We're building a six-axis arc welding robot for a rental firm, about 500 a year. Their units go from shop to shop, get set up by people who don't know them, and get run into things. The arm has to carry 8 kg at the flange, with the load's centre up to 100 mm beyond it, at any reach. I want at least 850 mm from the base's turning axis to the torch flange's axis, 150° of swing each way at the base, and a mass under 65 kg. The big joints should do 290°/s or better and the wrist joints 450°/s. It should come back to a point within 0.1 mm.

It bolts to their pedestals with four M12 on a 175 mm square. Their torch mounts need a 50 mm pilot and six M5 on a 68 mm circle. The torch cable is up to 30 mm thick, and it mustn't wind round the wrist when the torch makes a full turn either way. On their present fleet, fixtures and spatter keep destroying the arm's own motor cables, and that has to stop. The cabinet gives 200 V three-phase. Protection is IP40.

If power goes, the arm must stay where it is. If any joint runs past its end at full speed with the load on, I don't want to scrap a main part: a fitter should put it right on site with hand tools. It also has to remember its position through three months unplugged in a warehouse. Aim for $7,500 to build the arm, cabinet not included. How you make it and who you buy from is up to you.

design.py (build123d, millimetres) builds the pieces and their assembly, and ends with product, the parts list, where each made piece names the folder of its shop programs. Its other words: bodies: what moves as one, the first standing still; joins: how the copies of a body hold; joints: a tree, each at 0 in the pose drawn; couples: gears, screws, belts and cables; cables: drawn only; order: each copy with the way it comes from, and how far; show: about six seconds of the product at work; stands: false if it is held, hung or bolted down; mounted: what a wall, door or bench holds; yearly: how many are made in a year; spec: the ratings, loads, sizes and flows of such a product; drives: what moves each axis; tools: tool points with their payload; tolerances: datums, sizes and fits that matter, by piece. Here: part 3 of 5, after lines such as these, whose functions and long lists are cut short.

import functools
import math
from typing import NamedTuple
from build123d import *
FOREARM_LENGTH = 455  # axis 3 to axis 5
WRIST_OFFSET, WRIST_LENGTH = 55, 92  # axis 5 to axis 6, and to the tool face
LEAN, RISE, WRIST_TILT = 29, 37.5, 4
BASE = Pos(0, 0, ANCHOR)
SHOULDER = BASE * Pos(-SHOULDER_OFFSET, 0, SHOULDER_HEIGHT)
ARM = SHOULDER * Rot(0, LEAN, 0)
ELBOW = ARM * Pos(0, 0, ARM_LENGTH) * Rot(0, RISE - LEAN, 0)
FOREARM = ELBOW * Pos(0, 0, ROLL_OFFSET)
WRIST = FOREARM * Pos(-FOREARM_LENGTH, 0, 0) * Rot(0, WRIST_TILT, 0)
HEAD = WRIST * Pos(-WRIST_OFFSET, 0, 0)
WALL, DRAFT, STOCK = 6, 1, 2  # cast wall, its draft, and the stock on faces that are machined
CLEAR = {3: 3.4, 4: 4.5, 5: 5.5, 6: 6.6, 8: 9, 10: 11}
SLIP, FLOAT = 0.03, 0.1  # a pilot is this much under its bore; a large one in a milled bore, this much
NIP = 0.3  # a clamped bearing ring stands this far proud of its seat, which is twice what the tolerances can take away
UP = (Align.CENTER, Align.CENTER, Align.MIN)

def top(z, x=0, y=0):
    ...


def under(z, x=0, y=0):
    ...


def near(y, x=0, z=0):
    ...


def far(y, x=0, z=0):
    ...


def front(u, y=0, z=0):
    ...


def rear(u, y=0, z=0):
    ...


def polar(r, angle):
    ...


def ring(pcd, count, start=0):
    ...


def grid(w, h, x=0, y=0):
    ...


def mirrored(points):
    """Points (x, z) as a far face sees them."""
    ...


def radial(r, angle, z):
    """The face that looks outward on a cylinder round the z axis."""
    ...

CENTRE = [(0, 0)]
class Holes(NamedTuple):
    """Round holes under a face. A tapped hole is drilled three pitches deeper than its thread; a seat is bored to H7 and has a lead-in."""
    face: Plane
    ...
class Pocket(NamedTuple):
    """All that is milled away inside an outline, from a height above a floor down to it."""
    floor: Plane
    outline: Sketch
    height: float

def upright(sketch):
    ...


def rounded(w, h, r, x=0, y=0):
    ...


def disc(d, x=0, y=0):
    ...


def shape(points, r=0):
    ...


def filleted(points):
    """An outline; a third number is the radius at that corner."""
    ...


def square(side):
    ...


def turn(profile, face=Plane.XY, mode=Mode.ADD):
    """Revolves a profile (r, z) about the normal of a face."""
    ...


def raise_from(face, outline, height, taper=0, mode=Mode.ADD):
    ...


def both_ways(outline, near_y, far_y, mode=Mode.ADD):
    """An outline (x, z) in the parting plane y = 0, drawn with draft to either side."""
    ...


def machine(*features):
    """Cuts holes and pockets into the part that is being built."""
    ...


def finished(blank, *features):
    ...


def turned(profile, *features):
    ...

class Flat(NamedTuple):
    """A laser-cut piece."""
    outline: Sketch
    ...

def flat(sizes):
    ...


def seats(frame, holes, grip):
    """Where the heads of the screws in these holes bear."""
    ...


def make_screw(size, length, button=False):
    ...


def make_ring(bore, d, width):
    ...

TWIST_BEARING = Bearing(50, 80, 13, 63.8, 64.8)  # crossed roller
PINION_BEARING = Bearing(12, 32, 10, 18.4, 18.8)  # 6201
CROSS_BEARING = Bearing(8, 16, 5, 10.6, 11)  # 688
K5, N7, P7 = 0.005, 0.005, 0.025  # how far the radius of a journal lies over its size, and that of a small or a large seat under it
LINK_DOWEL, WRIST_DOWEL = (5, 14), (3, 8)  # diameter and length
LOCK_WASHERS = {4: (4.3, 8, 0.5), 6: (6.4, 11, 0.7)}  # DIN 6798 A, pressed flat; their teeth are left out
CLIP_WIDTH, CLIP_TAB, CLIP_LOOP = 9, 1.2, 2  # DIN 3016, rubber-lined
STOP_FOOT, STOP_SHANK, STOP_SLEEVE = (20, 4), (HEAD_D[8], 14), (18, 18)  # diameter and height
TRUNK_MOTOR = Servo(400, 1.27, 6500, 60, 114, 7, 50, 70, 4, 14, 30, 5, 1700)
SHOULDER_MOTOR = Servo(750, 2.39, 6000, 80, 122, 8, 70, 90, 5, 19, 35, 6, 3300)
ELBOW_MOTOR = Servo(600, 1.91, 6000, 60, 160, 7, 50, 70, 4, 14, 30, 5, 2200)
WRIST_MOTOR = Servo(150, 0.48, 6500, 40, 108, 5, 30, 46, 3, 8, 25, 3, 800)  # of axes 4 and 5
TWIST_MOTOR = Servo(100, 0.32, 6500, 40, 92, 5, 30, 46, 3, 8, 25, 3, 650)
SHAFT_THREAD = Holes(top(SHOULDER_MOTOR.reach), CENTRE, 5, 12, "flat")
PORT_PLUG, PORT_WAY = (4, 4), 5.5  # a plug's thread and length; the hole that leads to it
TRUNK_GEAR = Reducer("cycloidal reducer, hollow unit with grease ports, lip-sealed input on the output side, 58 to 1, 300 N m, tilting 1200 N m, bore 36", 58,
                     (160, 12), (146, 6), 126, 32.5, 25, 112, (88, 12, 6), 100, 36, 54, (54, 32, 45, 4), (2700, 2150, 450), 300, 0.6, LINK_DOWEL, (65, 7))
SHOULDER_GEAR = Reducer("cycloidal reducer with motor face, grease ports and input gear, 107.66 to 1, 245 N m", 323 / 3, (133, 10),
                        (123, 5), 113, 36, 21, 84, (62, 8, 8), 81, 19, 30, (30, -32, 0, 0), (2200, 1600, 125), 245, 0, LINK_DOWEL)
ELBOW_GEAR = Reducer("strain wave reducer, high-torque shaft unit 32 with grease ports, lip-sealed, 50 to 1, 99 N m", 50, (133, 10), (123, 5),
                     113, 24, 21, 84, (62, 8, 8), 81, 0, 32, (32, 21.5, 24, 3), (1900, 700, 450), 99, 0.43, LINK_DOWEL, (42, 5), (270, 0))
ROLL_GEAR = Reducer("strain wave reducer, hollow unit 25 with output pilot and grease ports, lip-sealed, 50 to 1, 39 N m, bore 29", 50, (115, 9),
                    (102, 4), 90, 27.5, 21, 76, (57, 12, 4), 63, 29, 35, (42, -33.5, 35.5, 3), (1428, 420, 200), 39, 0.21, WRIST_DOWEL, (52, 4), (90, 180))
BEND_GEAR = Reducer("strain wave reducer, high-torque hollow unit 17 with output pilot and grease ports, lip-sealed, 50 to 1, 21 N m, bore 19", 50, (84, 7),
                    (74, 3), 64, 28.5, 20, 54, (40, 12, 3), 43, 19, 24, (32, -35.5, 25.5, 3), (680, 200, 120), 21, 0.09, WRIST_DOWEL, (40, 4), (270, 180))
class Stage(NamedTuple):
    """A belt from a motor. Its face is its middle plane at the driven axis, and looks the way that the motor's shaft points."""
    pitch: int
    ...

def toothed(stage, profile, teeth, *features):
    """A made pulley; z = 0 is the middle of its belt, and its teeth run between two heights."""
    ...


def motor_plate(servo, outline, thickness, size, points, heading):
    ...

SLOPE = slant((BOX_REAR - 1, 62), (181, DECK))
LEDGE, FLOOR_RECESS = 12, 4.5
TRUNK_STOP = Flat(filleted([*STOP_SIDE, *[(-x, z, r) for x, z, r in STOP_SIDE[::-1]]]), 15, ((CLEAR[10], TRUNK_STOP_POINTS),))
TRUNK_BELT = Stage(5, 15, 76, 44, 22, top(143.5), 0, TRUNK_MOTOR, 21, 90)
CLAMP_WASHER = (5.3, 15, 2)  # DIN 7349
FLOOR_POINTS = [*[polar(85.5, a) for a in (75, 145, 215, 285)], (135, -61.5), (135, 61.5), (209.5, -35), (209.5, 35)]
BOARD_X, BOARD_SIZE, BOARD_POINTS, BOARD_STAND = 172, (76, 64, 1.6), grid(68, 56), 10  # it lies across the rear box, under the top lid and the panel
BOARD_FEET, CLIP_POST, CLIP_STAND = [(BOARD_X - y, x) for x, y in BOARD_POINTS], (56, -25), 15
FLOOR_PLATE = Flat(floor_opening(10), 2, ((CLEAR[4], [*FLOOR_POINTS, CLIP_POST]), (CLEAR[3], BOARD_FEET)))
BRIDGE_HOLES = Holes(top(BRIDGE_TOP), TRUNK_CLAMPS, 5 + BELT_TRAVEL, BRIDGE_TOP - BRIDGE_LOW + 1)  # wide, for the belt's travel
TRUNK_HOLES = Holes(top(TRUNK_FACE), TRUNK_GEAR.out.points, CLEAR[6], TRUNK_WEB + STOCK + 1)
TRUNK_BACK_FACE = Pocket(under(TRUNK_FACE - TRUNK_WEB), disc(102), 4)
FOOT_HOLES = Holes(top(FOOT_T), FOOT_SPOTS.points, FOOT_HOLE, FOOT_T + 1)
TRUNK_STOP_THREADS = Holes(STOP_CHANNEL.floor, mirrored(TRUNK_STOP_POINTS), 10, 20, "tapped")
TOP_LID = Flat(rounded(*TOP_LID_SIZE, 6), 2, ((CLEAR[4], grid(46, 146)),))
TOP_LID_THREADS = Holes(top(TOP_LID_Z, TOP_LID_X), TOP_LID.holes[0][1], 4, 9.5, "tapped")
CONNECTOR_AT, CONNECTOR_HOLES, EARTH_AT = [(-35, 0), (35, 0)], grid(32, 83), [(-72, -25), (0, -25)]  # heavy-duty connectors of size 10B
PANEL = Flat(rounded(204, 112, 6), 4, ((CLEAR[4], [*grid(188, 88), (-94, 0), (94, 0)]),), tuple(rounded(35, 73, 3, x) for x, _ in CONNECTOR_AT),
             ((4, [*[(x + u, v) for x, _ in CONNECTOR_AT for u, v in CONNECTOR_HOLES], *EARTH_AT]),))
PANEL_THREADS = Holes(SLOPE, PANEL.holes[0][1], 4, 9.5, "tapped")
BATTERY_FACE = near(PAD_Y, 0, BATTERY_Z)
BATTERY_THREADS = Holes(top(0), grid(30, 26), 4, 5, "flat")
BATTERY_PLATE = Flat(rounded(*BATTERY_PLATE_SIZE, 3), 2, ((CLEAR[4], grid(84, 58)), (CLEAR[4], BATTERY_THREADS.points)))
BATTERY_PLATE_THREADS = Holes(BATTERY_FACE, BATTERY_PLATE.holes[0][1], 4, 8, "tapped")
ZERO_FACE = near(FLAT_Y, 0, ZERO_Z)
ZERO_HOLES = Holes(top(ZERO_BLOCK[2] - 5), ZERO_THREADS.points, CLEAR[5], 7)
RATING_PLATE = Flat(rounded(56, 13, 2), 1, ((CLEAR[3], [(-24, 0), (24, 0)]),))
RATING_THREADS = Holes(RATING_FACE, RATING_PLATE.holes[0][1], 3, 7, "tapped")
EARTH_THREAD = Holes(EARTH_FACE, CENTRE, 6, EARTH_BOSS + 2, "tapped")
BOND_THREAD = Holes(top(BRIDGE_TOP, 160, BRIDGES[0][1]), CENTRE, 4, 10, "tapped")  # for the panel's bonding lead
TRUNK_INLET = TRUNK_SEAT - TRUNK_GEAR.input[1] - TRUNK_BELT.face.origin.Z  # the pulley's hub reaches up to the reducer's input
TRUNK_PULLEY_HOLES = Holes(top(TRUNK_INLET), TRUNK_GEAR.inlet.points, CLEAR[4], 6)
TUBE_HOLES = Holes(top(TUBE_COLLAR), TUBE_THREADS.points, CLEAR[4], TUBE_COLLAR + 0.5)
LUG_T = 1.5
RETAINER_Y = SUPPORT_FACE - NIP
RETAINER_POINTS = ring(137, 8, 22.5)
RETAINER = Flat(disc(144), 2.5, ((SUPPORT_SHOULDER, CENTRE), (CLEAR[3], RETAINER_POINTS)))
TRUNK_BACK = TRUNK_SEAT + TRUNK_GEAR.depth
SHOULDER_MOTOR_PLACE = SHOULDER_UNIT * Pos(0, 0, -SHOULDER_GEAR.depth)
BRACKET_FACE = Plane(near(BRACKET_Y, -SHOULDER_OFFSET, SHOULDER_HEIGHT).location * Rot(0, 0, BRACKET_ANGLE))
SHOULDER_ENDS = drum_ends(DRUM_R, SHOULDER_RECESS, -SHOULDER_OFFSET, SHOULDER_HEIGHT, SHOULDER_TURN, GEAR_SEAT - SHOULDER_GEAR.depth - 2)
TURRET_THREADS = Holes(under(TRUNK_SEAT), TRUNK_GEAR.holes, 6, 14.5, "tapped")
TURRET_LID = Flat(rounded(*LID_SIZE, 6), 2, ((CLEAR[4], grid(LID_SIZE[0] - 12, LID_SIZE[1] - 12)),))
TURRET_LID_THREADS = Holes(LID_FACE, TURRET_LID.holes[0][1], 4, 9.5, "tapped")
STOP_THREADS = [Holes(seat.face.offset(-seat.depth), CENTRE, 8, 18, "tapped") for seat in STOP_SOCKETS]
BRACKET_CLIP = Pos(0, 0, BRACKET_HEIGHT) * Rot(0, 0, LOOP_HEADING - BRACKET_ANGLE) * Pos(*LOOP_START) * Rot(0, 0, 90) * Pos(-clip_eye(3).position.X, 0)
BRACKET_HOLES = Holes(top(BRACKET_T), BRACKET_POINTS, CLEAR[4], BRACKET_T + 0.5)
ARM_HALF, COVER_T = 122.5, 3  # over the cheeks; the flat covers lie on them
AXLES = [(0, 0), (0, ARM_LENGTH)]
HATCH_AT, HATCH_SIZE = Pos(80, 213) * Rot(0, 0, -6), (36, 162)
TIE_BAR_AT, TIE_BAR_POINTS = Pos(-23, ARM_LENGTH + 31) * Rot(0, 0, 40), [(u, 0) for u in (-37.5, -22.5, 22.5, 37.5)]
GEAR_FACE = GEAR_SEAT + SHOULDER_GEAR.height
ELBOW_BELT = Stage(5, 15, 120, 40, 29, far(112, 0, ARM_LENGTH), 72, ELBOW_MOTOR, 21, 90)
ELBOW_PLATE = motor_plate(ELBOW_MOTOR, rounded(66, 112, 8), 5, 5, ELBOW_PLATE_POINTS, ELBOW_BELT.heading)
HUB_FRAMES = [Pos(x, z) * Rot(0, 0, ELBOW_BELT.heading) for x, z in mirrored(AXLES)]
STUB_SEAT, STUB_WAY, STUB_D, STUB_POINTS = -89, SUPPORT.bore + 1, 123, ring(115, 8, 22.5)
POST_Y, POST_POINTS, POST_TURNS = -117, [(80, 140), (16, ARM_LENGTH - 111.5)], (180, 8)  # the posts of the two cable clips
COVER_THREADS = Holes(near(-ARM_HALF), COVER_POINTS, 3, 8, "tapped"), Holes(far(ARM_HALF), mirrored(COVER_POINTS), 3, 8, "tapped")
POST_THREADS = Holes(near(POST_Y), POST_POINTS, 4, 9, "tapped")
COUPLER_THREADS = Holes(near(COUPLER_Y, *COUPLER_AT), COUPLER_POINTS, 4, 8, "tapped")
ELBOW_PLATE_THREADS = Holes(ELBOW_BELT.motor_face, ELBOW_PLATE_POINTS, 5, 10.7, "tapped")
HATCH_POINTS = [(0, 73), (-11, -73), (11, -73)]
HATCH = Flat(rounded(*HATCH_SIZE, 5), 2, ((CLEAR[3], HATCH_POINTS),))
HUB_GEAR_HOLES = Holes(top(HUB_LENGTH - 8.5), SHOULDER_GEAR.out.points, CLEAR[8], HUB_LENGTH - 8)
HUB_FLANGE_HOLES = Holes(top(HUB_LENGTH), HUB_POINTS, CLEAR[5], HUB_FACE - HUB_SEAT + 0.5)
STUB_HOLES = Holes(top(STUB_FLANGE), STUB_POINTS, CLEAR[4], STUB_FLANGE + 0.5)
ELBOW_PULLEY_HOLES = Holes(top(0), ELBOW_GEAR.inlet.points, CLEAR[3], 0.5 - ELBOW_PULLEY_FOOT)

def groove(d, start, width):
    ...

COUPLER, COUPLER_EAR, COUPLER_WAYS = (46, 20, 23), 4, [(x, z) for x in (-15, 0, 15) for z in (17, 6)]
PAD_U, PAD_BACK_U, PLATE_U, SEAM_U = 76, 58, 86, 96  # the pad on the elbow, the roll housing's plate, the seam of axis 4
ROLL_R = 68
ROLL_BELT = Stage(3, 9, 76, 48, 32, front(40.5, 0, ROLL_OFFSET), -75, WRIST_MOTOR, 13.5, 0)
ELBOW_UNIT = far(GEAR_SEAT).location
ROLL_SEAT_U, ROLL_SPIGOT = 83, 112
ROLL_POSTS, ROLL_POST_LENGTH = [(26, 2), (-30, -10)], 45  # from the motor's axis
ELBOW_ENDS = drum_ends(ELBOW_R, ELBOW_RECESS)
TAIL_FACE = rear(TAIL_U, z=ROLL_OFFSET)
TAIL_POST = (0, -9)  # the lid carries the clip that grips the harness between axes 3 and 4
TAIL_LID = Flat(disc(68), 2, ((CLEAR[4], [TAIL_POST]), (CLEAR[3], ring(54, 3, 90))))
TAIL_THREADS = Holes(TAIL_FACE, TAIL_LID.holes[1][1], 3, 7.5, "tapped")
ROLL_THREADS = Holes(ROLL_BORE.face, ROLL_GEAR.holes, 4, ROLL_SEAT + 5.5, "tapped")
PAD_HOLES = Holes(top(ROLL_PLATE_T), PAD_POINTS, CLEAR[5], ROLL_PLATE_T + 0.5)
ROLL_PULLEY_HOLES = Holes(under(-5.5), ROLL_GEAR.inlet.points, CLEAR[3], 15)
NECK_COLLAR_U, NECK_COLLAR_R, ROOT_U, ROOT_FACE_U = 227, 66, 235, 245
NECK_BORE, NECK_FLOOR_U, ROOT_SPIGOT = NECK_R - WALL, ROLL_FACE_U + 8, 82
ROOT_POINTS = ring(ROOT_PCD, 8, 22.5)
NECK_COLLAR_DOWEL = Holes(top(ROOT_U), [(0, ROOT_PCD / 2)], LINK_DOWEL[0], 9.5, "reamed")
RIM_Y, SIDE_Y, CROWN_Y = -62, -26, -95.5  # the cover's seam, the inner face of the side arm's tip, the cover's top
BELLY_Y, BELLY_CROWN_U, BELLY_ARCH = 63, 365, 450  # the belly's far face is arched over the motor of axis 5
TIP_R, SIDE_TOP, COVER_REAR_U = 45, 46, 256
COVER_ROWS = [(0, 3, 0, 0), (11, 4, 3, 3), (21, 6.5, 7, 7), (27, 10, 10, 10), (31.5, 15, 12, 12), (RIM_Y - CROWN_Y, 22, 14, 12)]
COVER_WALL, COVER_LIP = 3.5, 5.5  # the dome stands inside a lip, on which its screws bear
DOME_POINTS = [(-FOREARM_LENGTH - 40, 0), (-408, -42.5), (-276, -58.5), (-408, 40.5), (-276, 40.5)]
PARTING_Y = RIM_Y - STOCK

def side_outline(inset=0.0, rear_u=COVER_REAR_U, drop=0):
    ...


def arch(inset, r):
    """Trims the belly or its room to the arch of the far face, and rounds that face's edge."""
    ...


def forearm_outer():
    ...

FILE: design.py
@functools.cache
def cover_body(wall=0.0):
    """The forearm cover's dome, or with a wall the room inside it."""
    high = RIM_Y - CROWN_Y
    rows = [(h * (high - wall) / high, inset + wall, ahead, drop) for h, inset, ahead, drop in COVER_ROWS]
    return Solid.make_loft([(near(RIM_Y - h).location * side_outline(inset, COVER_REAR_U + ahead, drop)).face().outer_wire() for h, inset, ahead, drop in rows])


# ---------------------------------------------------------------- wrist gears
# Both pairs are lapped together and set to run without play: the bevels by a shim behind each, the spur pair by turning the head cap,
# whose bearing seat is bored off centre. Its eight positions move the spindle 0.04 at most from one to the next; lapping is left out
MODULE, BACKLASH, SHIM, ECCENTRIC = 1, 0.005, 0.5, 0.1
SPINDLE_TEETH, PINION_TEETH, BEVEL_TEETH = 92, 20, (18, 36)
PINION_Y = math.sqrt((MODULE * (SPINDLE_TEETH + PINION_TEETH) / 2) ** 2 - WRIST_OFFSET**2)  # the pinion shaft crosses axis 5 here
MESH = math.degrees(math.atan2(PINION_Y, WRIST_OFFSET))
PINION_TURN = MESH + 180 - (0.5 - MESH * SPINDLE_TEETH / 360 % 1) * 360 / PINION_TEETH  # teeth stand in gaps
CROSS_TURN = 270 + (0.5 + (90 - PINION_TURN) * BEVEL_TEETH[1] / 360 % 1) * 360 / BEVEL_TEETH[0]

# ---------------------------------------------------------------- forearm: its inside and the belts of axes 5 and 6
BEND_SEAT = -36
BEND_UNIT = far(BEND_SEAT, -FOREARM_LENGTH).location
BEND_BELT = Stage(3, 6, 99, 40, 27, near(-69.5, -FOREARM_LENGTH), -17, WRIST_MOTOR, 17.5, 0)
TWIST_BELT = Stage(3, 6, 135, 54, 18, near(RIM_Y - 20, -FOREARM_LENGTH), -11.3, TWIST_MOTOR, 20, -90, CROSS_TURN - WRIST_TILT)
WRIST_PLATE_POINTS = [(-12, 41), (12, 41)]
WRIST_PLATE = motor_plate(WRIST_MOTOR, rounded(42, 69, 5, 0, 13.5), 5, 5, WRIST_PLATE_POINTS, -15)  # aluminium, which leads the motor's heat into the casting

BELLY_ROOM = [(-260, 3), (-260, -40), (-286, -40), (-286, -56), (-386.5, -51), (-386.5, 3)]


@functools.cache
def forearm_room():
    with BuildSketch() as belly:
        add(shape(BELLY_ROOM))
        fillet(belly.vertices().filter_by(lambda v: v.X > -300), 6.5)
        fillet(belly.vertices().filter_by(lambda v: v.X < -350), 11)
    with BuildPart() as room:
        raise_from(near(BELLY_Y), belly.sketch, BELLY_Y - PARTING_Y)
        arch(5.5, 5.5)
        raise_from(near(SIDE_Y + 15, -FOREARM_LENGTH), disc(BEND_GEAR.body - 2 * STOCK), SIDE_Y + 15 - PARTING_Y)
        raise_from(near(PARTING_Y), side_outline(2), 16, 5 * DRAFT)
    return room.part


FOREARM_RIM = Pocket(near(RIM_Y), rounded(300, 160, 10, -ROOT_FACE_U - 152), 4)
DOME_THREADS = Holes(near(RIM_Y), DOME_POINTS, 3, 8, "tapped")
BEND_PLATE_SEAT = Pocket(BEND_BELT.motor_face, rounded(47, 73, 7, 0, 13.5), BEND_BELT.motor_face.origin.Y - RIM_Y)
BEND_MOTOR_WAY = Pocket(BEND_BELT.motor_face.offset(-WRIST_MOTOR.flange - 3), rounded(47, 46, 7), WRIST_MOTOR.flange + 3)  # room for its flange as the belt is set
WRIST_PLATE_THREADS = [Holes(stage.motor_face, WRIST_PLATE_POINTS, 5, 10.5, "tapped") for stage in (BEND_BELT, TWIST_BELT)]
BEND_RECESS = Holes(far(SIDE_Y, -FOREARM_LENGTH), CENTRE, BEND_GEAR.flange[0] + 0.5, SIDE_Y - BEND_SEAT, "flat")
BEND_BORE = Holes(far(BEND_SEAT, -FOREARM_LENGTH), CENTRE, BEND_GEAR.body, BEND_SEAT - RIM_Y + 0.5, "seat")
BEND_THREADS = Holes(BEND_BORE.face, BEND_GEAR.holes, 3, 8.5, "tapped")
BEND_PORT_WAYS = BEND_GEAR.ways_in(TIP_R, PORT_WAY, 3.5, unit=BEND_UNIT)
ROOT_END = Pocket(rear(ROOT_U - 5), disc(ROOT_SPIGOT + 20), 4)
ROOT_FACE = Pocket(rear(ROOT_U), disc(2 * ROLL_R + 40) - disc(ROOT_SPIGOT - FLOAT), 5)
ROOT_THREADS = Holes(rear(ROOT_U), ROOT_POINTS, 5, 12, "tapped")
ROOT_SLOTS = [Pocket(under(y + 7), rounded(37, 13, 3.5, -ROOT_FACE_U - 18.5, x), 25) for x, y in ROOT_POINTS if y < -50]
CABLE_WAY = Holes(rear(ROOT_U - 5, 6, -16), CENTRE, 22, 32)
ROOT_DOWEL = Holes(rear(ROOT_U), NECK_COLLAR_DOWEL.points, LINK_DOWEL[0], 8, "reamed")
GUIDE_THREADS = Holes(front(ROOT_FACE_U + 2), [(-20, 28), (10, 28)], 6, 9, "tapped")  # for the guide of the torch cable, which runs outside the arm and through axis 6
FOREARM_ZERO = Holes(top(TIP_R - 0.4, -FOREARM_LENGTH, -44), CENTRE, 3, 6, "reamed")  # a gauge with two pins lines it up with a hole in the wrist
DOME_RIM = Pocket(far(RIM_Y), rounded(700, 300, 1, -375), 4)
DOME_NOTCHES = [Pocket(near(RIM_Y - COVER_LIP), Pos(*p) * Rot(0, 0, angle) * rounded(18, 8, 3.5, 5), RIM_Y - CROWN_Y)
                for p, angle in zip(DOME_POINTS, (180, -90, -90, 90, 90))]
DOME_HOLES = Holes(far(RIM_Y), mirrored(DOME_POINTS), CLEAR[3], COVER_LIP + 0.5)


@functools.cache
def forearm_blank():
    return forearm_outer() - forearm_room()


def make_forearm():
    return finished(forearm_blank(), FOREARM_RIM, DOME_THREADS, BEND_PLATE_SEAT, BEND_MOTOR_WAY, *WRIST_PLATE_THREADS, BEND_RECESS, BEND_BORE,
                    BEND_THREADS, *BEND_PORT_WAYS, ROOT_END, ROOT_FACE, ROOT_THREADS, ROOT_DOWEL, *ROOT_SLOTS, CABLE_WAY, GUIDE_THREADS, FOREARM_ZERO)


@functools.cache
def cover_room():
    with BuildPart() as room:
        add(cover_body(COVER_WALL))
        with Locations(near(RIM_Y + 1)), Locations(*DOME_POINTS):
            Cylinder(7, RIM_Y - CROWN_Y, align=UP, mode=Mode.SUBTRACT)
    return room.part


@functools.cache
def cover_outer():
    with BuildPart() as body:
        add(cover_body())
        raise_from(near(RIM_Y), side_outline(), COVER_LIP, DRAFT)
    return body.part


def make_forearm_cover():
    return finished(cover_outer() - cover_room(), *DOME_NOTCHES, DOME_HOLES)


def make_wrist_motor_plate():
    return flat(WRIST_PLATE)


BEND_PULLEY = [(16, -3.5, 0.3), (BEND_BELT.tip, -3.5), (BEND_BELT.tip, 8), (6.5, 8), (6.5, 7),
               (CROSS_BEARING.d / 2 - N7, 7), (CROSS_BEARING.d / 2 - N7, 2, 0.3), (16, 2)]
BEND_PULLEY_COUNTERBORES = Holes(top(8), BEND_GEAR.inlet.points, 6, 3.2, "flat")
BEND_PULLEY_HOLES = Holes(top(4.8), BEND_GEAR.inlet.points, CLEAR[3], 3.3)
TWIST_TEETH, TWIST_HUB = (-3.8, 3.5), (10, 8.5)  # the hub's radius and end
TWIST_PULLEY = [(4, TWIST_TEETH[0], 0.3), (TWIST_BELT.tip, TWIST_TEETH[0]), (TWIST_BELT.tip, TWIST_TEETH[1]), (TWIST_HUB[0], TWIST_TEETH[1]), (*TWIST_HUB, 0.3), (4, TWIST_HUB[1])]
KEY = (3, 10, 1.8, 1.4)  # DIN 6885 A 3 x 3 x 10, a size up as on the motors' 8 mm shafts: width, length, depth in the shaft and in the hub
TWIST_SET_SCREW, TWIST_SET_Z, CROSS_FLAT_R = (3, 5), 6, 3.5  # one clamps the key, the other bears on a flat
TWIST_SET_THREADS = [Holes(radial(TWIST_HUB[0], angle, TWIST_SET_Z), CENTRE, TWIST_SET_SCREW[0], 7, "tapped") for angle in (0, 90)]
TWIST_KEYWAY = Pocket(top(-6), shape([(0, -KEY[0] / 2), (4 + KEY[3], -KEY[0] / 2), (4 + KEY[3], KEY[0] / 2), (0, KEY[0] / 2)]), 15)


def make_bend_pulley():
    return toothed(BEND_BELT, BEND_PULLEY, (-3.5, 8), BEND_PULLEY_COUNTERBORES, BEND_PULLEY_HOLES)


def make_twist_pulley():
    return toothed(TWIST_BELT, TWIST_PULLEY, TWIST_TEETH, TWIST_KEYWAY, *TWIST_SET_THREADS)


def make_key():
    with BuildPart() as key:
        with BuildSketch():
            SlotOverall(KEY[1] - 0.1, KEY[0] - 0.01)
        extrude(amount=KEY[0])
    return key.part


# ---------------------------------------------------------------- wrist: its outside
BARREL_R, BARREL_NEAR, BARREL_KNEE, BARREL_FAR, BARREL_END_R = 43, -25, 14, 40, 33
HEAD_R, HEAD_TOP, HEAD_CROWN_R, HEAD_RIM_R, HEAD_RIM, HEAD_SEAM, CAP_FACE = 51.5, -28, 36, 56, -62, -72, -83
HEAD_PAD, HEAD_PAD_Y, HEAD_PAD_Z = (54, 29), -52.5, -56.5  # a plate on it guards the seat for the zero gauge of axis 6
GEAR_BOX, GEAR_LID_Z, GEAR_LID_SIZE = [(-WRIST_OFFSET, -64), (18, -64), (31, -25), (-20, 25), (-WRIST_OFFSET + 12, -34)], 37, (50, 48)
HEAD_SHOULDER, HEAD_SHOULDER_Y = [(0, -46), (0, -20), (-115, -20), (-115, -36.5)], -39  # cut back on the near side, to pass the side arm's rib
FLANGE_D = 80


def head_pad_outline(grow=0):
    x, z = HEAD_PAD[0] / 2 + grow, HEAD_PAD[1] / 2 + grow
    return filleted([(-x, -z, 8 + grow), (x, -z, 3 + grow), (x, z, 8 + grow), (-x, z, 14 + grow)])


@functools.cache
def wrist_outer():
    with BuildPart() as body:
        turn([(0, HEAD_TOP + 2), (HEAD_CROWN_R - 2.4, HEAD_TOP + 2), (HEAD_R, HEAD_TOP - 13), (HEAD_R, HEAD_RIM + 4),
              (HEAD_RIM_R, HEAD_RIM), (HEAD_RIM_R, HEAD_SEAM - 5), (0, HEAD_SEAM - 5)], top(0, -WRIST_OFFSET))
        with BuildPart(mode=Mode.INTERSECT):
            both_ways(shape([(-130, HEAD_SEAM - STOCK - 1), (20, HEAD_SEAM - STOCK - 1), (20, HEAD_TOP + 0.6), (-130, HEAD_TOP + 0.6)]), -60, 60)
        both_ways(shape(GEAR_BOX, 8), -20, PINION_Y + 21)
        raise_from(near(HEAD_SHOULDER_Y), shape(HEAD_SHOULDER), 20, -DRAFT, Mode.SUBTRACT)
        raise_from(near(0, -WRIST_OFFSET, HEAD_PAD_Z), head_pad_outline(1), STOCK - HEAD_PAD_Y, DRAFT)
        turn([(0, BARREL_NEAR), (TIP_R + 1.5, BARREL_NEAR), (TIP_R + 2.5, -60), (0, -60)], far(0), Mode.SUBTRACT)
        turn([(0, BARREL_NEAR - STOCK), (BARREL_R - 0.5, BARREL_NEAR - STOCK), (BARREL_R, 0), (BARREL_R - 0.3, BARREL_KNEE),
              (BARREL_END_R, BARREL_FAR), (BARREL_END_R - 0.5, BARREL_FAR + STOCK), (0, BARREL_FAR + STOCK)], far(0))
        fillet(body.edges(Select.NEW), 2)
        both_ways(rounded(GEAR_LID_SIZE[0] + 3, 30, 3, 0, GEAR_LID_Z + STOCK - 14.3), PINION_Y - GEAR_LID_SIZE[1] / 2 - 1, PINION_Y + GEAR_LID_SIZE[1] / 2 + 1)
    return body.part


# ---------------------------------------------------------------- wrist: its inside
BEND_FACE, WRIST_WALL, SIDE_BORE = BEND_SEAT + BEND_GEAR.height, -11, 48
PINION_SEAT, GEAR_TOP, GEAR_LOW, CAP_SPIGOT = -42, -48, -56, 95  # under the pinion's bearings; the spindle's teeth; the head's bore
SLEEVE, SPINDLE_BORE, HEAD_SEAL_Z = 42, 35, -33


@functools.cache
def wrist_cores():
    with BuildSketch() as section:
        Circle(30)
        add(shape([(-40, -40), (40, -40), (40, -17), (-40, -17)]), mode=Mode.SUBTRACT)
        Circle(SIDE_BORE / 2 - STOCK)
    with BuildPart() as barrel:
        raise_from(near(20), section.sketch, 20 - WRIST_WALL - STOCK)
        raise_from(far(0), disc(SIDE_BORE - 2 * STOCK), BARREL_FAR + STOCK)
        raise_from(far(BARREL_FAR + STOCK), square(30), 28, 3 * DRAFT)
    r, mouth = CAP_SPIGOT / 2 - STOCK, HEAD_SEAM - STOCK - 1.1
    with BuildPart() as head:
        turn([(0, mouth), (r, mouth), (r, GEAR_TOP - 1, 3), (24, GEAR_TOP - 1), (23, HEAD_SEAL_Z - STOCK), (0, HEAD_SEAL_Z - STOCK)], top(0, -WRIST_OFFSET))
        raise_from(under(mouth, -WRIST_OFFSET), square(62), 22, 3 * DRAFT)
    return barrel.part, head.part


WRIST_NEAR_FACE = Holes(near(BARREL_NEAR - STOCK), CENTRE, 2 * BARREL_R + 5, STOCK, "flat")
WRIST_RECESS = Holes(near(BARREL_NEAR), CENTRE, BEND_GEAR.body + 2, BEND_FACE - 2.5 - BARREL_NEAR, "flat")
WRIST_PILOT = Holes(near(BEND_FACE - 2.5), CENTRE, BEND_GEAR.output, 2.5, "seat")
WRIST_SEAL_SEAT = Holes(near(BEND_FACE), CENTRE, 16, 9, "seat")
WRIST_HOLES = Holes(near(BEND_FACE), BEND_GEAR.out.points, CLEAR[3], 9)
WRIST_SLOT = BEND_GEAR.slot(near(BEND_FACE), 3.5)  # blind, as the gears' grease lies behind it
WRIST_ZERO = Holes(top(BARREL_R - 0.3, 0, -21), CENTRE, FOREARM_ZERO.d, 6, "reamed")
HEAD_PLATE = Flat(head_pad_outline(), 1, ((CLEAR[3], [(-20, 0), (20, 0)]),))
HEAD_PAD_SEAT = Pocket(near(HEAD_PAD_Y, -WRIST_OFFSET, HEAD_PAD_Z), rounded(HEAD_PAD[0] + 6, HEAD_PAD[1] + 14, 8.5, 0, -4), 4)
HEAD_PAD_THREADS = Holes(HEAD_PAD_SEAT.floor, HEAD_PLATE.holes[0][1], 3, 6, "tapped")
WRIST_FAR_FACE = Holes(far(BARREL_FAR + STOCK), CENTRE, 2 * BARREL_END_R + 4, STOCK, "flat")
WRIST_BORE = Holes(far(BARREL_FAR), CENTRE, SIDE_BORE, BARREL_FAR - WRIST_WALL, "seat")
SIDE_LID_THREADS = Holes(far(BARREL_FAR), ring(57, 4, 45), 3, 7, "tapped")
GEAR_LID_FACE = top(GEAR_LID_Z, 0, PINION_Y)
GEAR_LID = Flat(rounded(*GEAR_LID_SIZE, 5), 2, ((CLEAR[3], grid(40, 38)),))
GEAR_LID_SEAT = Pocket(GEAR_LID_FACE, rounded(GEAR_LID_SIZE[0] + 14, GEAR_LID_SIZE[1] + 6, 7, 0, 2), 8)
GEAR_LID_THREADS = Holes(GEAR_LID_FACE, GEAR_LID.holes[0][1], 3, 6, "tapped")
GEAR_LID_RING = 41  # the bore of its O-ring, whose cord is 1.5
GEAR_LID_GROOVE = Pocket(GEAR_LID_FACE.offset(-1.15), disc(GEAR_LID_RING + 4.2) - disc(GEAR_LID_RING), 1.15)
PINION_WAY = Holes(GEAR_LID_FACE, CENTRE, 39, GEAR_LID_Z + 19, "flat")
PINION_BORE = Holes(top(-19, 0, PINION_Y), CENTRE, PINION_BEARING.d, -19 - PINION_SEAT + SHIM, "seat")  # the bearings slide in, pressed on their shaft
PINION_ROOM = Holes(top(PINION_SEAT - SHIM, 0, PINION_Y), CENTRE, 26, 16, "flat")
HEAD_FACE = Holes(under(HEAD_SEAM - 4, -WRIST_OFFSET), CENTRE, 2 * HEAD_RIM_R + 4, 4, "flat")
HEAD_BORE = Holes(under(HEAD_SEAM, -WRIST_OFFSET, ECCENTRIC), CENTRE, CAP_SPIGOT, GEAR_TOP + 1 - HEAD_SEAM, "seat")
HEAD_SEAL_SEAT = Holes(under(GEAR_TOP + 1, -WRIST_OFFSET), CENTRE, 52, HEAD_SEAL_Z - GEAR_TOP - 1, "seat")
HEAD_MOUTH = Holes(under(HEAD_SEAL_Z, -WRIST_OFFSET), CENTRE, SLEEVE + 1, 8, "flat")
HEAD_WAY = Holes(under(HEAD_SEAL_Z + 8, -WRIST_OFFSET), CENTRE, SPINDLE_BORE, 50, "flat")  # keeps the hollow of axis 6 clear past the barrel
HEAD_THREADS = Holes(HEAD_BORE.face, ring(103, 8, 22.5), 3, 6.5, "tapped")
HEAD_GREASE_THREAD = Holes(front(WRIST_OFFSET + HEAD_R, 0, GEAR_TOP + 2), CENTRE, 6, 4, "tapped")  # its pilot hole opens over the teeth


@functools.cache
def wrist_blank():
    return wrist_outer() - wrist_cores()


def make_wrist_housing():
    return finished(wrist_blank(), WRIST_NEAR_FACE, WRIST_RECESS, WRIST_PILOT, WRIST_SEAL_SEAT,
                    WRIST_HOLES, WRIST_SLOT, WRIST_ZERO, HEAD_PAD_SEAT, HEAD_PAD_THREADS, WRIST_FAR_FACE, WRIST_BORE, SIDE_LID_THREADS,
                    GEAR_LID_SEAT, GEAR_LID_THREADS, GEAR_LID_GROOVE, PINION_WAY, PINION_BORE, PINION_ROOM, HEAD_FACE,
                    HEAD_BORE, HEAD_SEAL_SEAT, HEAD_MOUTH, HEAD_WAY, HEAD_THREADS, HEAD_GREASE_THREAD)


def make_head_plate():
    return flat(HEAD_PLATE)


def make_gear_lid():
    return flat(GEAR_LID)


def flank(teeth, r):
    """Half the angle of an involute tooth at a radius, in degrees."""
    pitch, involute = MODULE * teeth / 2, lambda a: math.tan(a) - a
    base = pitch * math.cos(math.radians(20))
    return math.degrees((math.pi * MODULE / 2 - BACKLASH) / (2 * pitch) + involute(math.radians(20)) - involute(math.acos(min(base / r, 1))))


def spur_teeth(teeth, low, high):
    """Cuts the gaps of a spur gear; a tooth stands on +x."""
    pitch, step = MODULE * teeth / 2, 180 / teeth
    root, start, tip = pitch - 1.25 * MODULE, max(pitch * math.cos(math.radians(20)), pitch - MODULE), pitch + 1.2 * MODULE
    side = lambda s: [polar(r, s * (step - flank(teeth, r))) for r in (start, (start + tip) / 2, tip)]
    with BuildSketch() as gap:
        with BuildLine():
            ThreePointArc(*side(1))
            ThreePointArc(*side(-1))
            Line(side(1)[2], side(-1)[2])
            floor = [polar(root, s * (step - flank(teeth, start)) * 0.55) for s in (1, -1)]
            Polyline(side(1)[0], *floor, side(-1)[0])
        make_face()
    with BuildSketch() as gaps:
        with PolarLocations(0, teeth, step):
            add(upright(gap.sketch))
    raise_from(top(low), gaps.sketch, high - low, mode=Mode.SUBTRACT)


BEVEL_FACE, BEVEL_PIN = 6, 3
BEVELS = {BEVEL_TEETH[0]: (8, 14, 29, 24), BEVEL_TEETH[1]: (10, 18, 22, 17.5)}  # by teeth: bore, hub, and from the apex the back face and the pin


def make_bevel_gear(teeth):
    """A bought straight bevel gear; the apex of its cones is the origin, and it lies below."""
    (bore, hub, back, pin), r, heel = BEVELS[teeth], MODULE * teeth / 2, MODULE * (sum(BEVEL_TEETH) - teeth) / 2
    cone, toe = math.atan2(r, heel), 1 - BEVEL_FACE / math.hypot(r, heel)
    virtual = teeth / math.cos(cone)
    at = lambda h, t=0.0, k=1.0: Vector(r + h * math.cos(cone), t, h * math.sin(cone) - heel) * k
    half = [(h, (virtual / 2 + h) * math.radians(flank(virtual, virtual / 2 + h))) for h in (-1.4, -0.6, -0.3, 0, 0.3, 0.6, 0.9)]
    outline = [*half, *[(h, -t) for h, t in half[::-1]]]
    tooth = Solid.make_loft([Wire.make_polygon([at(h, t, k) for h, t in outline]) for k in (1, toe)], ruled=True)
    small, large, rim = at(-1.25, k=toe), at(-1.25), at(-2)
    with BuildPart() as gear:
        turn([(bore / 2, small.Z - 0.6), (small.X - 0.4, small.Z - 0.6), (small.X, small.Z), (large.X, large.Z), (rim.X, rim.Z - 0.1), (rim.X, rim.Z - 1),
              (hub / 2, rim.Z - 1), (hub / 2, 0.5 - back), (hub / 2 - 1.8, 0.5 - back), (hub / 2 - 1.8, -back), (bore / 2, -back)])
        with PolarLocations(0, teeth):
            add(tooth)
        machine(Holes(front(hub / 2, z=-pin), CENTRE, BEVEL_PIN, hub, "flat"))
    return gear.part


# The cross shaft lies along axis 5; its z is -y. The pinion shaft and the spindle have the wrist's z.
CROSS_BACK = PINION_Y + BEVELS[BEVEL_TEETH[0]][2]  # y of the bevel pinion's back
CROSS_NEAR = -BEND_SEAT - BEND_GEAR.input[1]
CROSS_SHOULDER = -(PINION_Y + 12.4)
# Only the far bearing locates the shaft: it is pressed on, and takes the bevel's thrust. The shaft slides in the near bearing,
# and a spring there holds it against the far one with 25 N; the spring takes up a millimetre of tolerance either way.
CROSS_R, CROSS_SLIDE = CROSS_BEARING.bore / 2 + 0.003, CROSS_BEARING.bore / 2 - 0.005
CROSS_SPRING = {"wire": 1, "outer": 10.4, "active_coils": 4, "free_length": 18, "fitted_length": 10}
SPRING_WASHER = (8, 14, 0.5)  # DIN 988
CROSS_STEP, TWIST_Z = CROSS_NEAR - CROSS_SPRING["fitted_length"] - SPRING_WASHER[2], -TWIST_BELT.face.origin.Y
CROSS_END = TWIST_Z + TWIST_HUB[1] + 0.5
CROSS_SHAFT = [(0, -CROSS_BACK - CROSS_BEARING.width), (CROSS_R, -CROSS_BACK - CROSS_BEARING.width, 0.5), (CROSS_R, CROSS_SHOULDER),
               (5, CROSS_SHOULDER, 0.7), (5, CROSS_STEP, 0.4), (CROSS_SLIDE, CROSS_STEP), (CROSS_SLIDE, CROSS_END, 0.3), (0, CROSS_END)]
CROSS_KEYSEAT = Pocket(radial(4 - KEY[2], 0, TWIST_Z + 3), rounded(KEY[1], KEY[0], KEY[0] / 2 - 0.005), 2)
CROSS_FLAT = Pocket(radial(CROSS_FLAT_R, 90, TWIST_Z + TWIST_SET_Z + 1), rounded(8, 12, 3), 1)
CROSS_PIN_HOLE = Holes(front(CROSS_R, z=-PINION_Y - BEVELS[BEVEL_TEETH[0]][3]), CENTRE, BEVEL_PIN, 9.5)
PINION_TOP = -BEVELS[BEVEL_TEETH[1]][2]
PINION_LOW = GEAR_LOW - 0.5
PINION_SHAFT = [(0, PINION_LOW), (PINION_TEETH / 2 + MODULE, PINION_LOW, 0.3), (PINION_TEETH / 2 + MODULE, GEAR_TOP + 1, 0.3), (8.5, GEAR_TOP + 1),
                (8.5, PINION_SEAT), (6 + K5, PINION_SEAT), (6 + K5, PINION_TOP - 0.2, 0.5), (5, PINION_TOP - 0.2), (5, -9, 0.5), (0, -9)]
PINION_PIN_HOLE = Holes(front(5, z=-BEVELS[BEVEL_TEETH[1]][3]), CENTRE, BEVEL_PIN, 11.5)
TWIST_SEAT, SPINDLE_END = -64, -79  # the top of the crossed roller bearing
TWIST_LOW = TWIST_SEAT - TWIST_BEARING.width
SPINDLE = [(SPINDLE_BORE / 2, SPINDLE_END, 0.5), (TWIST_BEARING.bore / 2, SPINDLE_END, 0.5), (TWIST_BEARING.bore / 2, TWIST_SEAT),
           (29, TWIST_SEAT, 0.3), (29, GEAR_LOW), (SPINDLE_TEETH / 2 + MODULE, GEAR_LOW, 0.3), (SPINDLE_TEETH / 2 + MODULE, GEAR_TOP, 0.3),
           (SLEEVE / 2, GEAR_TOP), (SLEEVE / 2, HEAD_TOP, 1), (SPINDLE_BORE / 2, HEAD_TOP, 1)]
SPINDLE_PCD = 42.5
SPINDLE_THREADS = Holes(under(SPINDLE_END), ring(SPINDLE_PCD, 8, 22.5), 3, 7.5, "tapped")
FLANGE_PIN = (3, 8)  # a spring pin, which clocks the tool flange without play
SPINDLE_PIN_HOLE = Holes(under(SPINDLE_END), [(SPINDLE_PCD / 2, 0)], FLANGE_PIN[0], 5.5)
FLANGE_HUB, FLANGE_RECESS = 60, -WRIST_LENGTH + 9  # the pilot is free for 6 mm above the screw heads
TOOL_FLANGE = [(SPINDLE_BORE / 2, FLANGE_RECESS, 0.5), (25, FLANGE_RECESS), (25, -WRIST_LENGTH, 0.5), (FLANGE_D / 2, -WRIST_LENGTH, 0.7),
               (FLANGE_D / 2, CAP_FACE - 1, 0.3), (FLANGE_HUB / 2, CAP_FACE - 1), (FLANGE_HUB / 2, TWIST_LOW, 0.7),
               (TWIST_BEARING.bore / 2 + SLIP / 2, TWIST_LOW, 0.3), (TWIST_BEARING.bore / 2 + SLIP / 2, SPINDLE_END - NIP),
               (SPINDLE_BORE / 2, SPINDLE_END - NIP)]
FLANGE_HOLES = Holes(under(FLANGE_RECESS), SPINDLE_THREADS.points, CLEAR[3], 4.5)
FLANGE_PIN_HOLE = Holes(under(FLANGE_RECESS), SPINDLE_PIN_HOLE.points, FLANGE_PIN[0], 4.5)
TOOL_THREADS = Holes(under(-WRIST_LENGTH), ring(68, 6, 30), 5, 9.7, "tapped")
TOOL_DOWEL = Holes(under(-WRIST_LENGTH), [(-34, 0)], 5, 9.5, "reamed")
CAP_GROOVE = (CAP_SPIGOT - 2.4, HEAD_SEAM + 2, 2)  # for an O-ring 92 x 1.5
CAP_TOP = TWIST_SEAT - NIP  # the bearing stands proud, so that the clamp ring squeezes it
HEAD_CAP = [(34, CAP_FACE), (HEAD_RIM_R, CAP_FACE, 2), (HEAD_RIM_R, HEAD_SEAM), ((CAP_SPIGOT - SLIP) / 2, HEAD_SEAM),
            ((CAP_SPIGOT - SLIP) / 2, CAP_TOP, 0.5), (34, CAP_TOP)]
CAP_SEAT = Holes(top(CAP_TOP, 0, -ECCENTRIC), CENTRE, TWIST_BEARING.d, CAP_TOP - TWIST_LOW, "seat")
CAP_SEAL_SEAT = Holes(top(TWIST_LOW, 0, -ECCENTRIC), CENTRE, 70, TWIST_LOW - CAP_FACE + 0.5, "seat")
CAP_COUNTERBORES = Holes(under(CAP_FACE), HEAD_THREADS.points, 6, 3.5, "flat")
CAP_HOLES = Holes(under(CAP_FACE + 3.5), HEAD_THREADS.points, CLEAR[3], 8)
CLAMP_PCD, CLAMP_T, CLAMP_WEB = 87, TWIST_BEARING.width / 2, 3.3  # the clamp ring is half as thick as its bearing is wide; its screws are sunk
CAP_THREADS = Holes(top(CAP_TOP), ring(CLAMP_PCD, 8), 3, 7.5, "tapped")
CLAMP_RING = [(35.5, 0, 0.3), (CAP_SPIGOT / 2 - 0.3, 0, 0.3), (CAP_SPIGOT / 2 - 0.3, CLAMP_T, 0.3), (35.5, CLAMP_T, 0.3)]
CLAMP_POCKETS = [Pocket(top(CLAMP_WEB), Rot(0, 0, 45 * k) * rounded(14, 6.4, 3.1, CLAMP_PCD / 2 + 3.8), CLAMP_T - CLAMP_WEB) for k in range(8)]
CLAMP_HOLES = Holes(top(CLAMP_WEB), CAP_THREADS.points, CLEAR[3], CLAMP_WEB + 0.5)
LID_SEAT = CROSS_BACK - BARREL_FAR + CROSS_BEARING.width + SHIM
NOSE_R, NOSE_END = -PINION_SEAT - 2 * PINION_BEARING.width - 0.15, -16  # the lid's nose reaches over the pinion's bearings and keeps them down
LID_GROOVE = (SIDE_BORE - 2.4, -4, 2)  # for an O-ring 45 x 1.5
SIDE_LID = [(0, LID_SEAT + 1), (6.5, LID_SEAT + 1), (6.5, LID_SEAT), (CROSS_BEARING.d / 2, LID_SEAT), (CROSS_BEARING.d / 2, -0.5, 0.3), (19, -0.5),
            (19, NOSE_END), (NOSE_R, NOSE_END, 0.3), (NOSE_R, -6.5), ((SIDE_BORE - SLIP) / 2, -6.5, 0.5), ((SIDE_BORE - SLIP) / 2, 0),
            (BARREL_END_R - 0.5, 0), (BARREL_END_R - 0.5, 4, 0.7), (23, 4), (20, 8), (0, 8)]
SIDE_LID_HOLES = Holes(top(4), SIDE_LID_THREADS.points, CLEAR[3], 4.5)


def make_cross_shaft():
    with BuildPart() as shaft:
        turn(CROSS_SHAFT)
        machine(CROSS_KEYSEAT, CROSS_FLAT, CROSS_PIN_HOLE)
    return shaft.part


def make_cross_spring():
    return make_ring(CROSS_SPRING["outer"] - 2 * CROSS_SPRING["wire"], CROSS_SPRING["outer"], CROSS_SPRING["fitted_length"])


def make_pinion_shaft():
    with BuildPart() as shaft:
        turn(PINION_SHAFT)
        spur_teeth(PINION_TEETH, PINION_LOW, GEAR_TOP + 1)
        machine(PINION_PIN_HOLE)
    return shaft.part


def make_twist_spindle():
    with BuildPart() as spindle:
        turn(SPINDLE)
        spur_teeth(SPINDLE_TEETH, GEAR_LOW, GEAR_TOP)
        machine(SPINDLE_THREADS, SPINDLE_PIN_HOLE)
    return spindle.part


def make_tool_flange():
    return turned(TOOL_FLANGE, FLANGE_HOLES, FLANGE_PIN_HOLE, TOOL_THREADS, TOOL_DOWEL)


def make_head_cap():
    with BuildPart() as cap:
        turn(HEAD_CAP)
        turn(groove(*CAP_GROOVE), mode=Mode.SUBTRACT)
        machine(CAP_SEAT, CAP_SEAL_SEAT, CAP_COUNTERBORES, CAP_HOLES, CAP_THREADS)
    return cap.part


def make_clamp_ring():
    return turned(CLAMP_RING, *CLAMP_POCKETS, CLAMP_HOLES)


def make_side_lid():
    with BuildPart() as lid:
        turn(SIDE_LID)
        turn(groove(*LID_GROOVE), mode=Mode.SUBTRACT)
        machine(SIDE_LID_HOLES)
    return lid.part


# ---------------------------------------------------------------- screws
# All but the floor bolts, the earth screws and those of the covers are set with thread locker, which the joins name only for the plugs
# Each earth lug lies on a spot that is masked from paint, under a screw of its own with a toothed lock washer.
class Screws(NamedTuple):
    size: int
    length: int
    body: str
    places: list
    kind: str = "Screw"  # or Button screw

    @property
    def piece(self):
        return f"{self.kind} M{self.size}x{self.length}"


def motor_seats(place, servo):
    return seats(place, Holes(under(-servo.flange), servo.holes, 0, 0), 0)


def on(place, points, z=0):
    return [place * Pos(x, y, z) for x, y in points]


FLOOR = BASE * Pos(0, 0, FLOOR_RECESS - FLOOR_PLATE.thickness)
BOARD = BASE * Pos(BOARD_X, 0, FLOOR_RECESS + BOARD_STAND) * Rot(0, 0, 90)
PANEL_PLACE, BATTERY_PLACE, ZERO_PLACE = (BASE * face.location for face in (SLOPE, BATTERY_FACE, ZERO_FACE))
CONNECTORS = on(PANEL_PLACE, CONNECTOR_AT, PANEL.thickness)
SMALL_LUGS = [*[place * Rot(180, 0, 0) for place in on(PANEL_PLACE, EARTH_AT)], BASE * BOND_THREAD.face.location * Rot(0, 0, 180)]
TUBE_PLACE, BRACKET = BASE * Pos(0, 0, TRUNK_BACK), BASE * BRACKET_FACE.location
HUBS = [ARM * far(GEAR_FACE).location * frame for frame in HUB_FRAMES]
ARM_OUTPUTS = [hub * Pos(0, 0, -SHOULDER_GEAR.height) for hub in HUBS]
STUBS = [ARM * near(STUB_SEAT, x, z).location for x, z in AXLES]
NEAR_COVER_PLACE, COUPLER_PLACE = ARM * near(-ARM_HALF).location, ARM * COUPLER_THREADS.face.location
STOPS = [BASE * hole.face.location for hole in STOP_THREADS]
BASE_CLIP = BASE * Pos(*CLIP_POST, FLOOR_RECESS + CLIP_STAND) * Rot(0, 0, -90)
ARM_CLIPS = [place * Rot(180, 0, angle) for place, angle in zip(seats(ARM, POST_THREADS, CLIP_TAB), POST_TURNS)]  # they hang into the cheek
TAIL = ELBOW * TAIL_FACE.location
TAIL_CLIP = TAIL * Pos(*TAIL_POST, -CLIP_STAND) * Rot(180, 0, -90)
ROLL_HOUSING = ELBOW * front(PAD_U).location
ROLL_UNIT = FOREARM * front(ROLL_SEAT_U).location
NECK = FOREARM * front(0).location
CROSS = WRIST * near(0).location * Rot(0, 0, CROSS_TURN)
TWIST_SET_SCREWS = [CROSS * radial(seat + TWIST_SET_SCREW[1], angle, TWIST_Z + TWIST_SET_Z).location for seat, angle in ((4 - KEY[2] + KEY[0], 0), (CROSS_FLAT_R, 90))]
PINION = WRIST * Pos(0, PINION_Y, 0) * Rot(0, 0, PINION_TURN)
SIDE_LID_PLACE = WRIST * far(BARREL_FAR).location
CAP = HEAD * Pos(0, ECCENTRIC)
RETAINERS = [frame * near(RETAINER_Y).location for frame in (SHOULDER, ELBOW)]

PORT_PLUGS = [unit * hole.face.offset(-0.2).location for unit, gear in ((ELBOW * ELBOW_UNIT, ELBOW_GEAR), (ROLL_UNIT, ROLL_GEAR), (FOREARM * BEND_UNIT, BEND_GEAR))
              for hole in gear.port_threads]

SCREWS = {
    "floor bolts": Screws(12, 30, "base", seats(BASE, FOOT_HOLES, 2.5)),
    "trunk reducer": Screws(6, 25, "turret", seats(BASE, TURRET_THREADS, TRUNK_GEAR.flange[1])),
    "trunk output": Screws(6, 20, "base", on(BASE * TRUNK_BACK_FACE.floor.location, TRUNK_HOLES.points)),
    "trunk stop": Screws(10, 30, "base", seats(BASE, TRUNK_STOP_THREADS, TRUNK_STOP.thickness)),
    "guide tube": Screws(4, 10, "turret", seats(TUBE_PLACE, TUBE_HOLES, 0)),
    "trunk pulley": Screws(4, 10, "trunk input", on(BASE * TRUNK_BELT.wheel * under(TRUNK_INLET - 5).location, TRUNK_PULLEY_HOLES.points)),
    "trunk motor": Screws(4, 12, "base", motor_seats(BASE * TRUNK_BELT.motor, TRUNK_MOTOR)),
    "trunk motor plate": Screws(5, 40, "base", seats(BASE, BRIDGE_HOLES, CLAMP_WASHER[2])),
    "floor plate": Screws(4, 8, "base", [p * Rot(180, 0, 0) for p in on(FLOOR, FLOOR_POINTS)], "Button screw"),
    "board standoffs": Screws(3, 6, "base", [p * Rot(180, 0, 0) for p in on(FLOOR, BOARD_FEET)], "Button screw"),
    "clip post": Screws(4, 8, "base", [p * Rot(180, 0, 0) for p in on(FLOOR, [CLIP_POST])], "Button screw"),
    "base clip": Screws(4, 8, "base", on(BASE_CLIP, CENTRE, CLIP_TAB), "Button screw"),
    "board": Screws(3, 6, "base", on(BOARD, BOARD_POINTS, BOARD_SIZE[2]), "Button screw"),
    "top lid": Screws(4, 8, "base", seats(BASE, TOP_LID_THREADS, TOP_LID.thickness), "Button screw"),
    "panel": Screws(4, 10, "base", seats(BASE, PANEL_THREADS, PANEL.thickness), "Button screw"),
    "connectors": Screws(4, 8, "base", [p for c in CONNECTORS for p in on(c, CONNECTOR_HOLES, 4)]),
    "panel earth": Screws(4, 6, "base", [lug * Pos(0, 0, LUG_T + LOCK_WASHERS[4][2]) for lug in SMALL_LUGS[:2]], "Button screw"),
    "bond": Screws(4, 10, "base", on(SMALL_LUGS[2], CENTRE, LUG_T + LOCK_WASHERS[4][2]), "Button screw"),
    "battery plate": Screws(4, 8, "base", seats(BASE, BATTERY_PLATE_THREADS, BATTERY_PLATE.thickness), "Button screw"),
    "battery": Screws(4, 6, "base", seats(BATTERY_PLACE, BATTERY_THREADS, BATTERY_PLATE.thickness), "Button screw"),
    "zero block": Screws(5, 12, "base", seats(ZERO_PLACE, ZERO_HOLES, 0)),
    "rating plate": Screws(3, 6, "base", seats(BASE, RATING_THREADS, RATING_PLATE.thickness), "Button screw"),
    "earth": Screws(6, 12, "base", seats(BASE, EARTH_THREAD, LUG_T + LOCK_WASHERS[6][2])),
    "turret lid": Screws(4, 8, "turret", seats(BASE, TURRET_LID_THREADS, TURRET_LID.thickness), "Button screw"),
    "near stop": Screws(8, 25, "turret", on(STOPS[0], CENTRE, STOP_SHANK[1])),
    "far stop": Screws(8, 25, "turret", on(STOPS[1], CENTRE, STOP_SHANK[1])),
    "shoulder reducer": Screws(5, 20, "turret", seats(BASE, SHOULDER_ENDS.gear_threads, SHOULDER_GEAR.flange[1])),
    "shoulder motor": Screws(5, 16, "turret", motor_seats(SHOULDER_MOTOR_PLACE, SHOULDER_MOTOR)),
    "shoulder input": Screws(5, 16, "shoulder rotor", seats(SHOULDER_MOTOR_PLACE, SHAFT_THREAD, 5)),
    "harness bracket": Screws(4, 10, "turret", seats(BRACKET, BRACKET_HOLES, 0), "Button screw"),
    "bracket clip": Screws(4, 6, "turret", on(BRACKET * BRACKET_CLIP, CENTRE, CLIP_TAB), "Button screw"),
    "shoulder retainer": Screws(3, 8, "turret", on(RETAINERS[0], RETAINER_POINTS, RETAINER.thickness), "Button screw"),
    "shoulder stub": Screws(4, 12, "arm", seats(STUBS[0], STUB_HOLES, 0)),
    "shoulder hub": Screws(5, 14, "arm", seats(HUBS[0], HUB_FLANGE_HOLES, 0)),
    "shoulder output": Screws(8, 20, "arm", seats(HUBS[0], HUB_GEAR_HOLES, 0)),
    "elbow hub": Screws(5, 14, "arm", seats(HUBS[1], HUB_FLANGE_HOLES, 0)),
    "elbow output": Screws(8, 20, "arm", seats(HUBS[1], HUB_GEAR_HOLES, 0)),
    "elbow pulley": Screws(3, 30, "elbow input", seats(ARM * ELBOW_BELT.wheel, ELBOW_PULLEY_HOLES, 0)),
    "elbow motor": Screws(4, 12, "arm", motor_seats(ARM * ELBOW_BELT.motor, ELBOW_MOTOR)),
    "elbow motor plate": Screws(5, 14, "arm", seats(ARM, ELBOW_PLATE_THREADS, ELBOW_PLATE.thickness)),
    "arm clips": Screws(4, 8, "arm", seats(ARM, POST_THREADS, CLIP_TAB), "Button screw"),
    "coupler": Screws(4, 10, "arm", seats(ARM, COUPLER_THREADS, COUPLER_EAR), "Button screw"),
    "near cover": Screws(3, 8, "arm", seats(ARM, COVER_THREADS[0], COVER_T), "Button screw"),
    "far cover": Screws(3, 8, "arm", seats(ARM, COVER_THREADS[1], COVER_T), "Button screw"),
    "tie bar": Screws(3, 6, "arm", on(NEAR_COVER_PLACE * TIE_BAR_AT, TIE_BAR_POINTS, COVER_T), "Button screw"),
    "hatch": Screws(3, 6, "arm", on(NEAR_COVER_PLACE * HATCH_AT, HATCH_POINTS, COVER_T + HATCH.thickness), "Button screw"),
    "elbow reducer": Screws(5, 20, "elbow", seats(ELBOW, ELBOW_ENDS.gear_threads, ELBOW_GEAR.flange[1])),
    "elbow retainer": Screws(3, 8, "elbow", on(RETAINERS[1], RETAINER_POINTS, RETAINER.thickness), "Button screw"),
    "elbow stub": Screws(4, 12, "arm", seats(STUBS[1], STUB_HOLES, 0)),
    "tail lid": Screws(3, 8, "elbow", seats(ELBOW, TAIL_THREADS, TAIL_LID.thickness), "Button screw"),
    "roll housing": Screws(5, 20, "elbow", seats(ROLL_HOUSING, PAD_HOLES, 0)),
    "roll reducer": Screws(4, 16, "elbow", seats(ROLL_HOUSING, ROLL_THREADS, ROLL_GEAR.flange[1])),
    "roll pulley": Screws(3, 20, "roll input", seats(ELBOW * ROLL_BELT.wheel, ROLL_PULLEY_HOLES, 0)),
    "roll motor": Screws(3, 10, "elbow", motor_seats(ELBOW * ROLL_BELT.motor, WRIST_MOTOR)),
    "tail post": Screws(4, 8, "elbow", on(TAIL, [TAIL_POST], TAIL_LID.thickness), "Button screw"),
    "tail clip": Screws(4, 8, "elbow", on(TAIL_CLIP, CENTRE, CLIP_TAB), "Button screw"),
    "roll motor plate": Screws(5, 12, "elbow", [p * Rot(180, 0, 0) for p in on(ELBOW * ROLL_BELT.motor_face.location, ROLL_POSTS)]),
    "neck": Screws(4, 14, "forearm", on(NECK, ROLL_GEAR.out.points, NECK_FLOOR_U)),
    "collar": Screws(5, 16, "forearm", seats(FOREARM, ROOT_THREADS, ROOT_U - NECK_COLLAR_U)),
    "bend reducer": Screws(3, 14, "forearm", seats(FOREARM, BEND_THREADS, BEND_GEAR.flange[1])),
    "bend pulley": Screws(3, 8, "bend input", seats(FOREARM * BEND_BELT.wheel, BEND_PULLEY_HOLES, 0)),
    "bend motor": Screws(3, 10, "forearm", motor_seats(FOREARM * BEND_BELT.motor, WRIST_MOTOR)),
    "bend motor plate": Screws(5, 14, "forearm", seats(FOREARM, WRIST_PLATE_THREADS[0], WRIST_PLATE.thickness)),
    "twist motor": Screws(3, 10, "forearm", motor_seats(FOREARM * TWIST_BELT.motor, TWIST_MOTOR)),
    "twist motor plate": Screws(5, 14, "forearm", seats(FOREARM, WRIST_PLATE_THREADS[1], WRIST_PLATE.thickness)),
    "forearm cover": Screws(3, 12, "forearm", seats(FOREARM, DOME_THREADS, COVER_LIP)),
    "wrist": Screws(3, 10, "wrist", on(WRIST * far(WRIST_WALL).location, BEND_GEAR.out.points)),  # heads and joint face are bedded in liquid gasket
    "side lid": Screws(3, 10, "wrist", seats(SIDE_LID_PLACE, SIDE_LID_HOLES, 0), "Button screw"),
    "gear lid": Screws(3, 6, "wrist", seats(WRIST, GEAR_LID_THREADS, GEAR_LID.thickness), "Button screw"),
    "head plate": Screws(3, 6, "wrist", seats(WRIST, HEAD_PAD_THREADS, HEAD_PLATE.thickness), "Button screw"),
    "clamp ring": Screws(3, 10, "wrist", seats(CAP * Pos(0, 0, TWIST_SEAT), CLAMP_HOLES, 0)),
    "head cap": Screws(3, 12, "wrist", seats(CAP, CAP_HOLES, 0)),
    "tool flange": Screws(3, 10, "spindle", seats(HEAD, FLANGE_HOLES, 0)),
}


def screws(size, length, kind="Screw"):
    """Every copy of one screw, in the order of the table."""
    screw = make_screw(size, length, kind != "Screw")
    return [place * screw for job in SCREWS.values() if (job.size, job.length, job.kind) == (size, length, kind) for place in job.places]


def screw_names(name):
    jobs, job = list(SCREWS), SCREWS[name]
    before = sum(len(SCREWS[k].places) for k in jobs[:jobs.index(name)] if SCREWS[k].piece == job.piece)
    return [f"{job.piece}-{before + k + 1}" for k in range(len(job.places))]
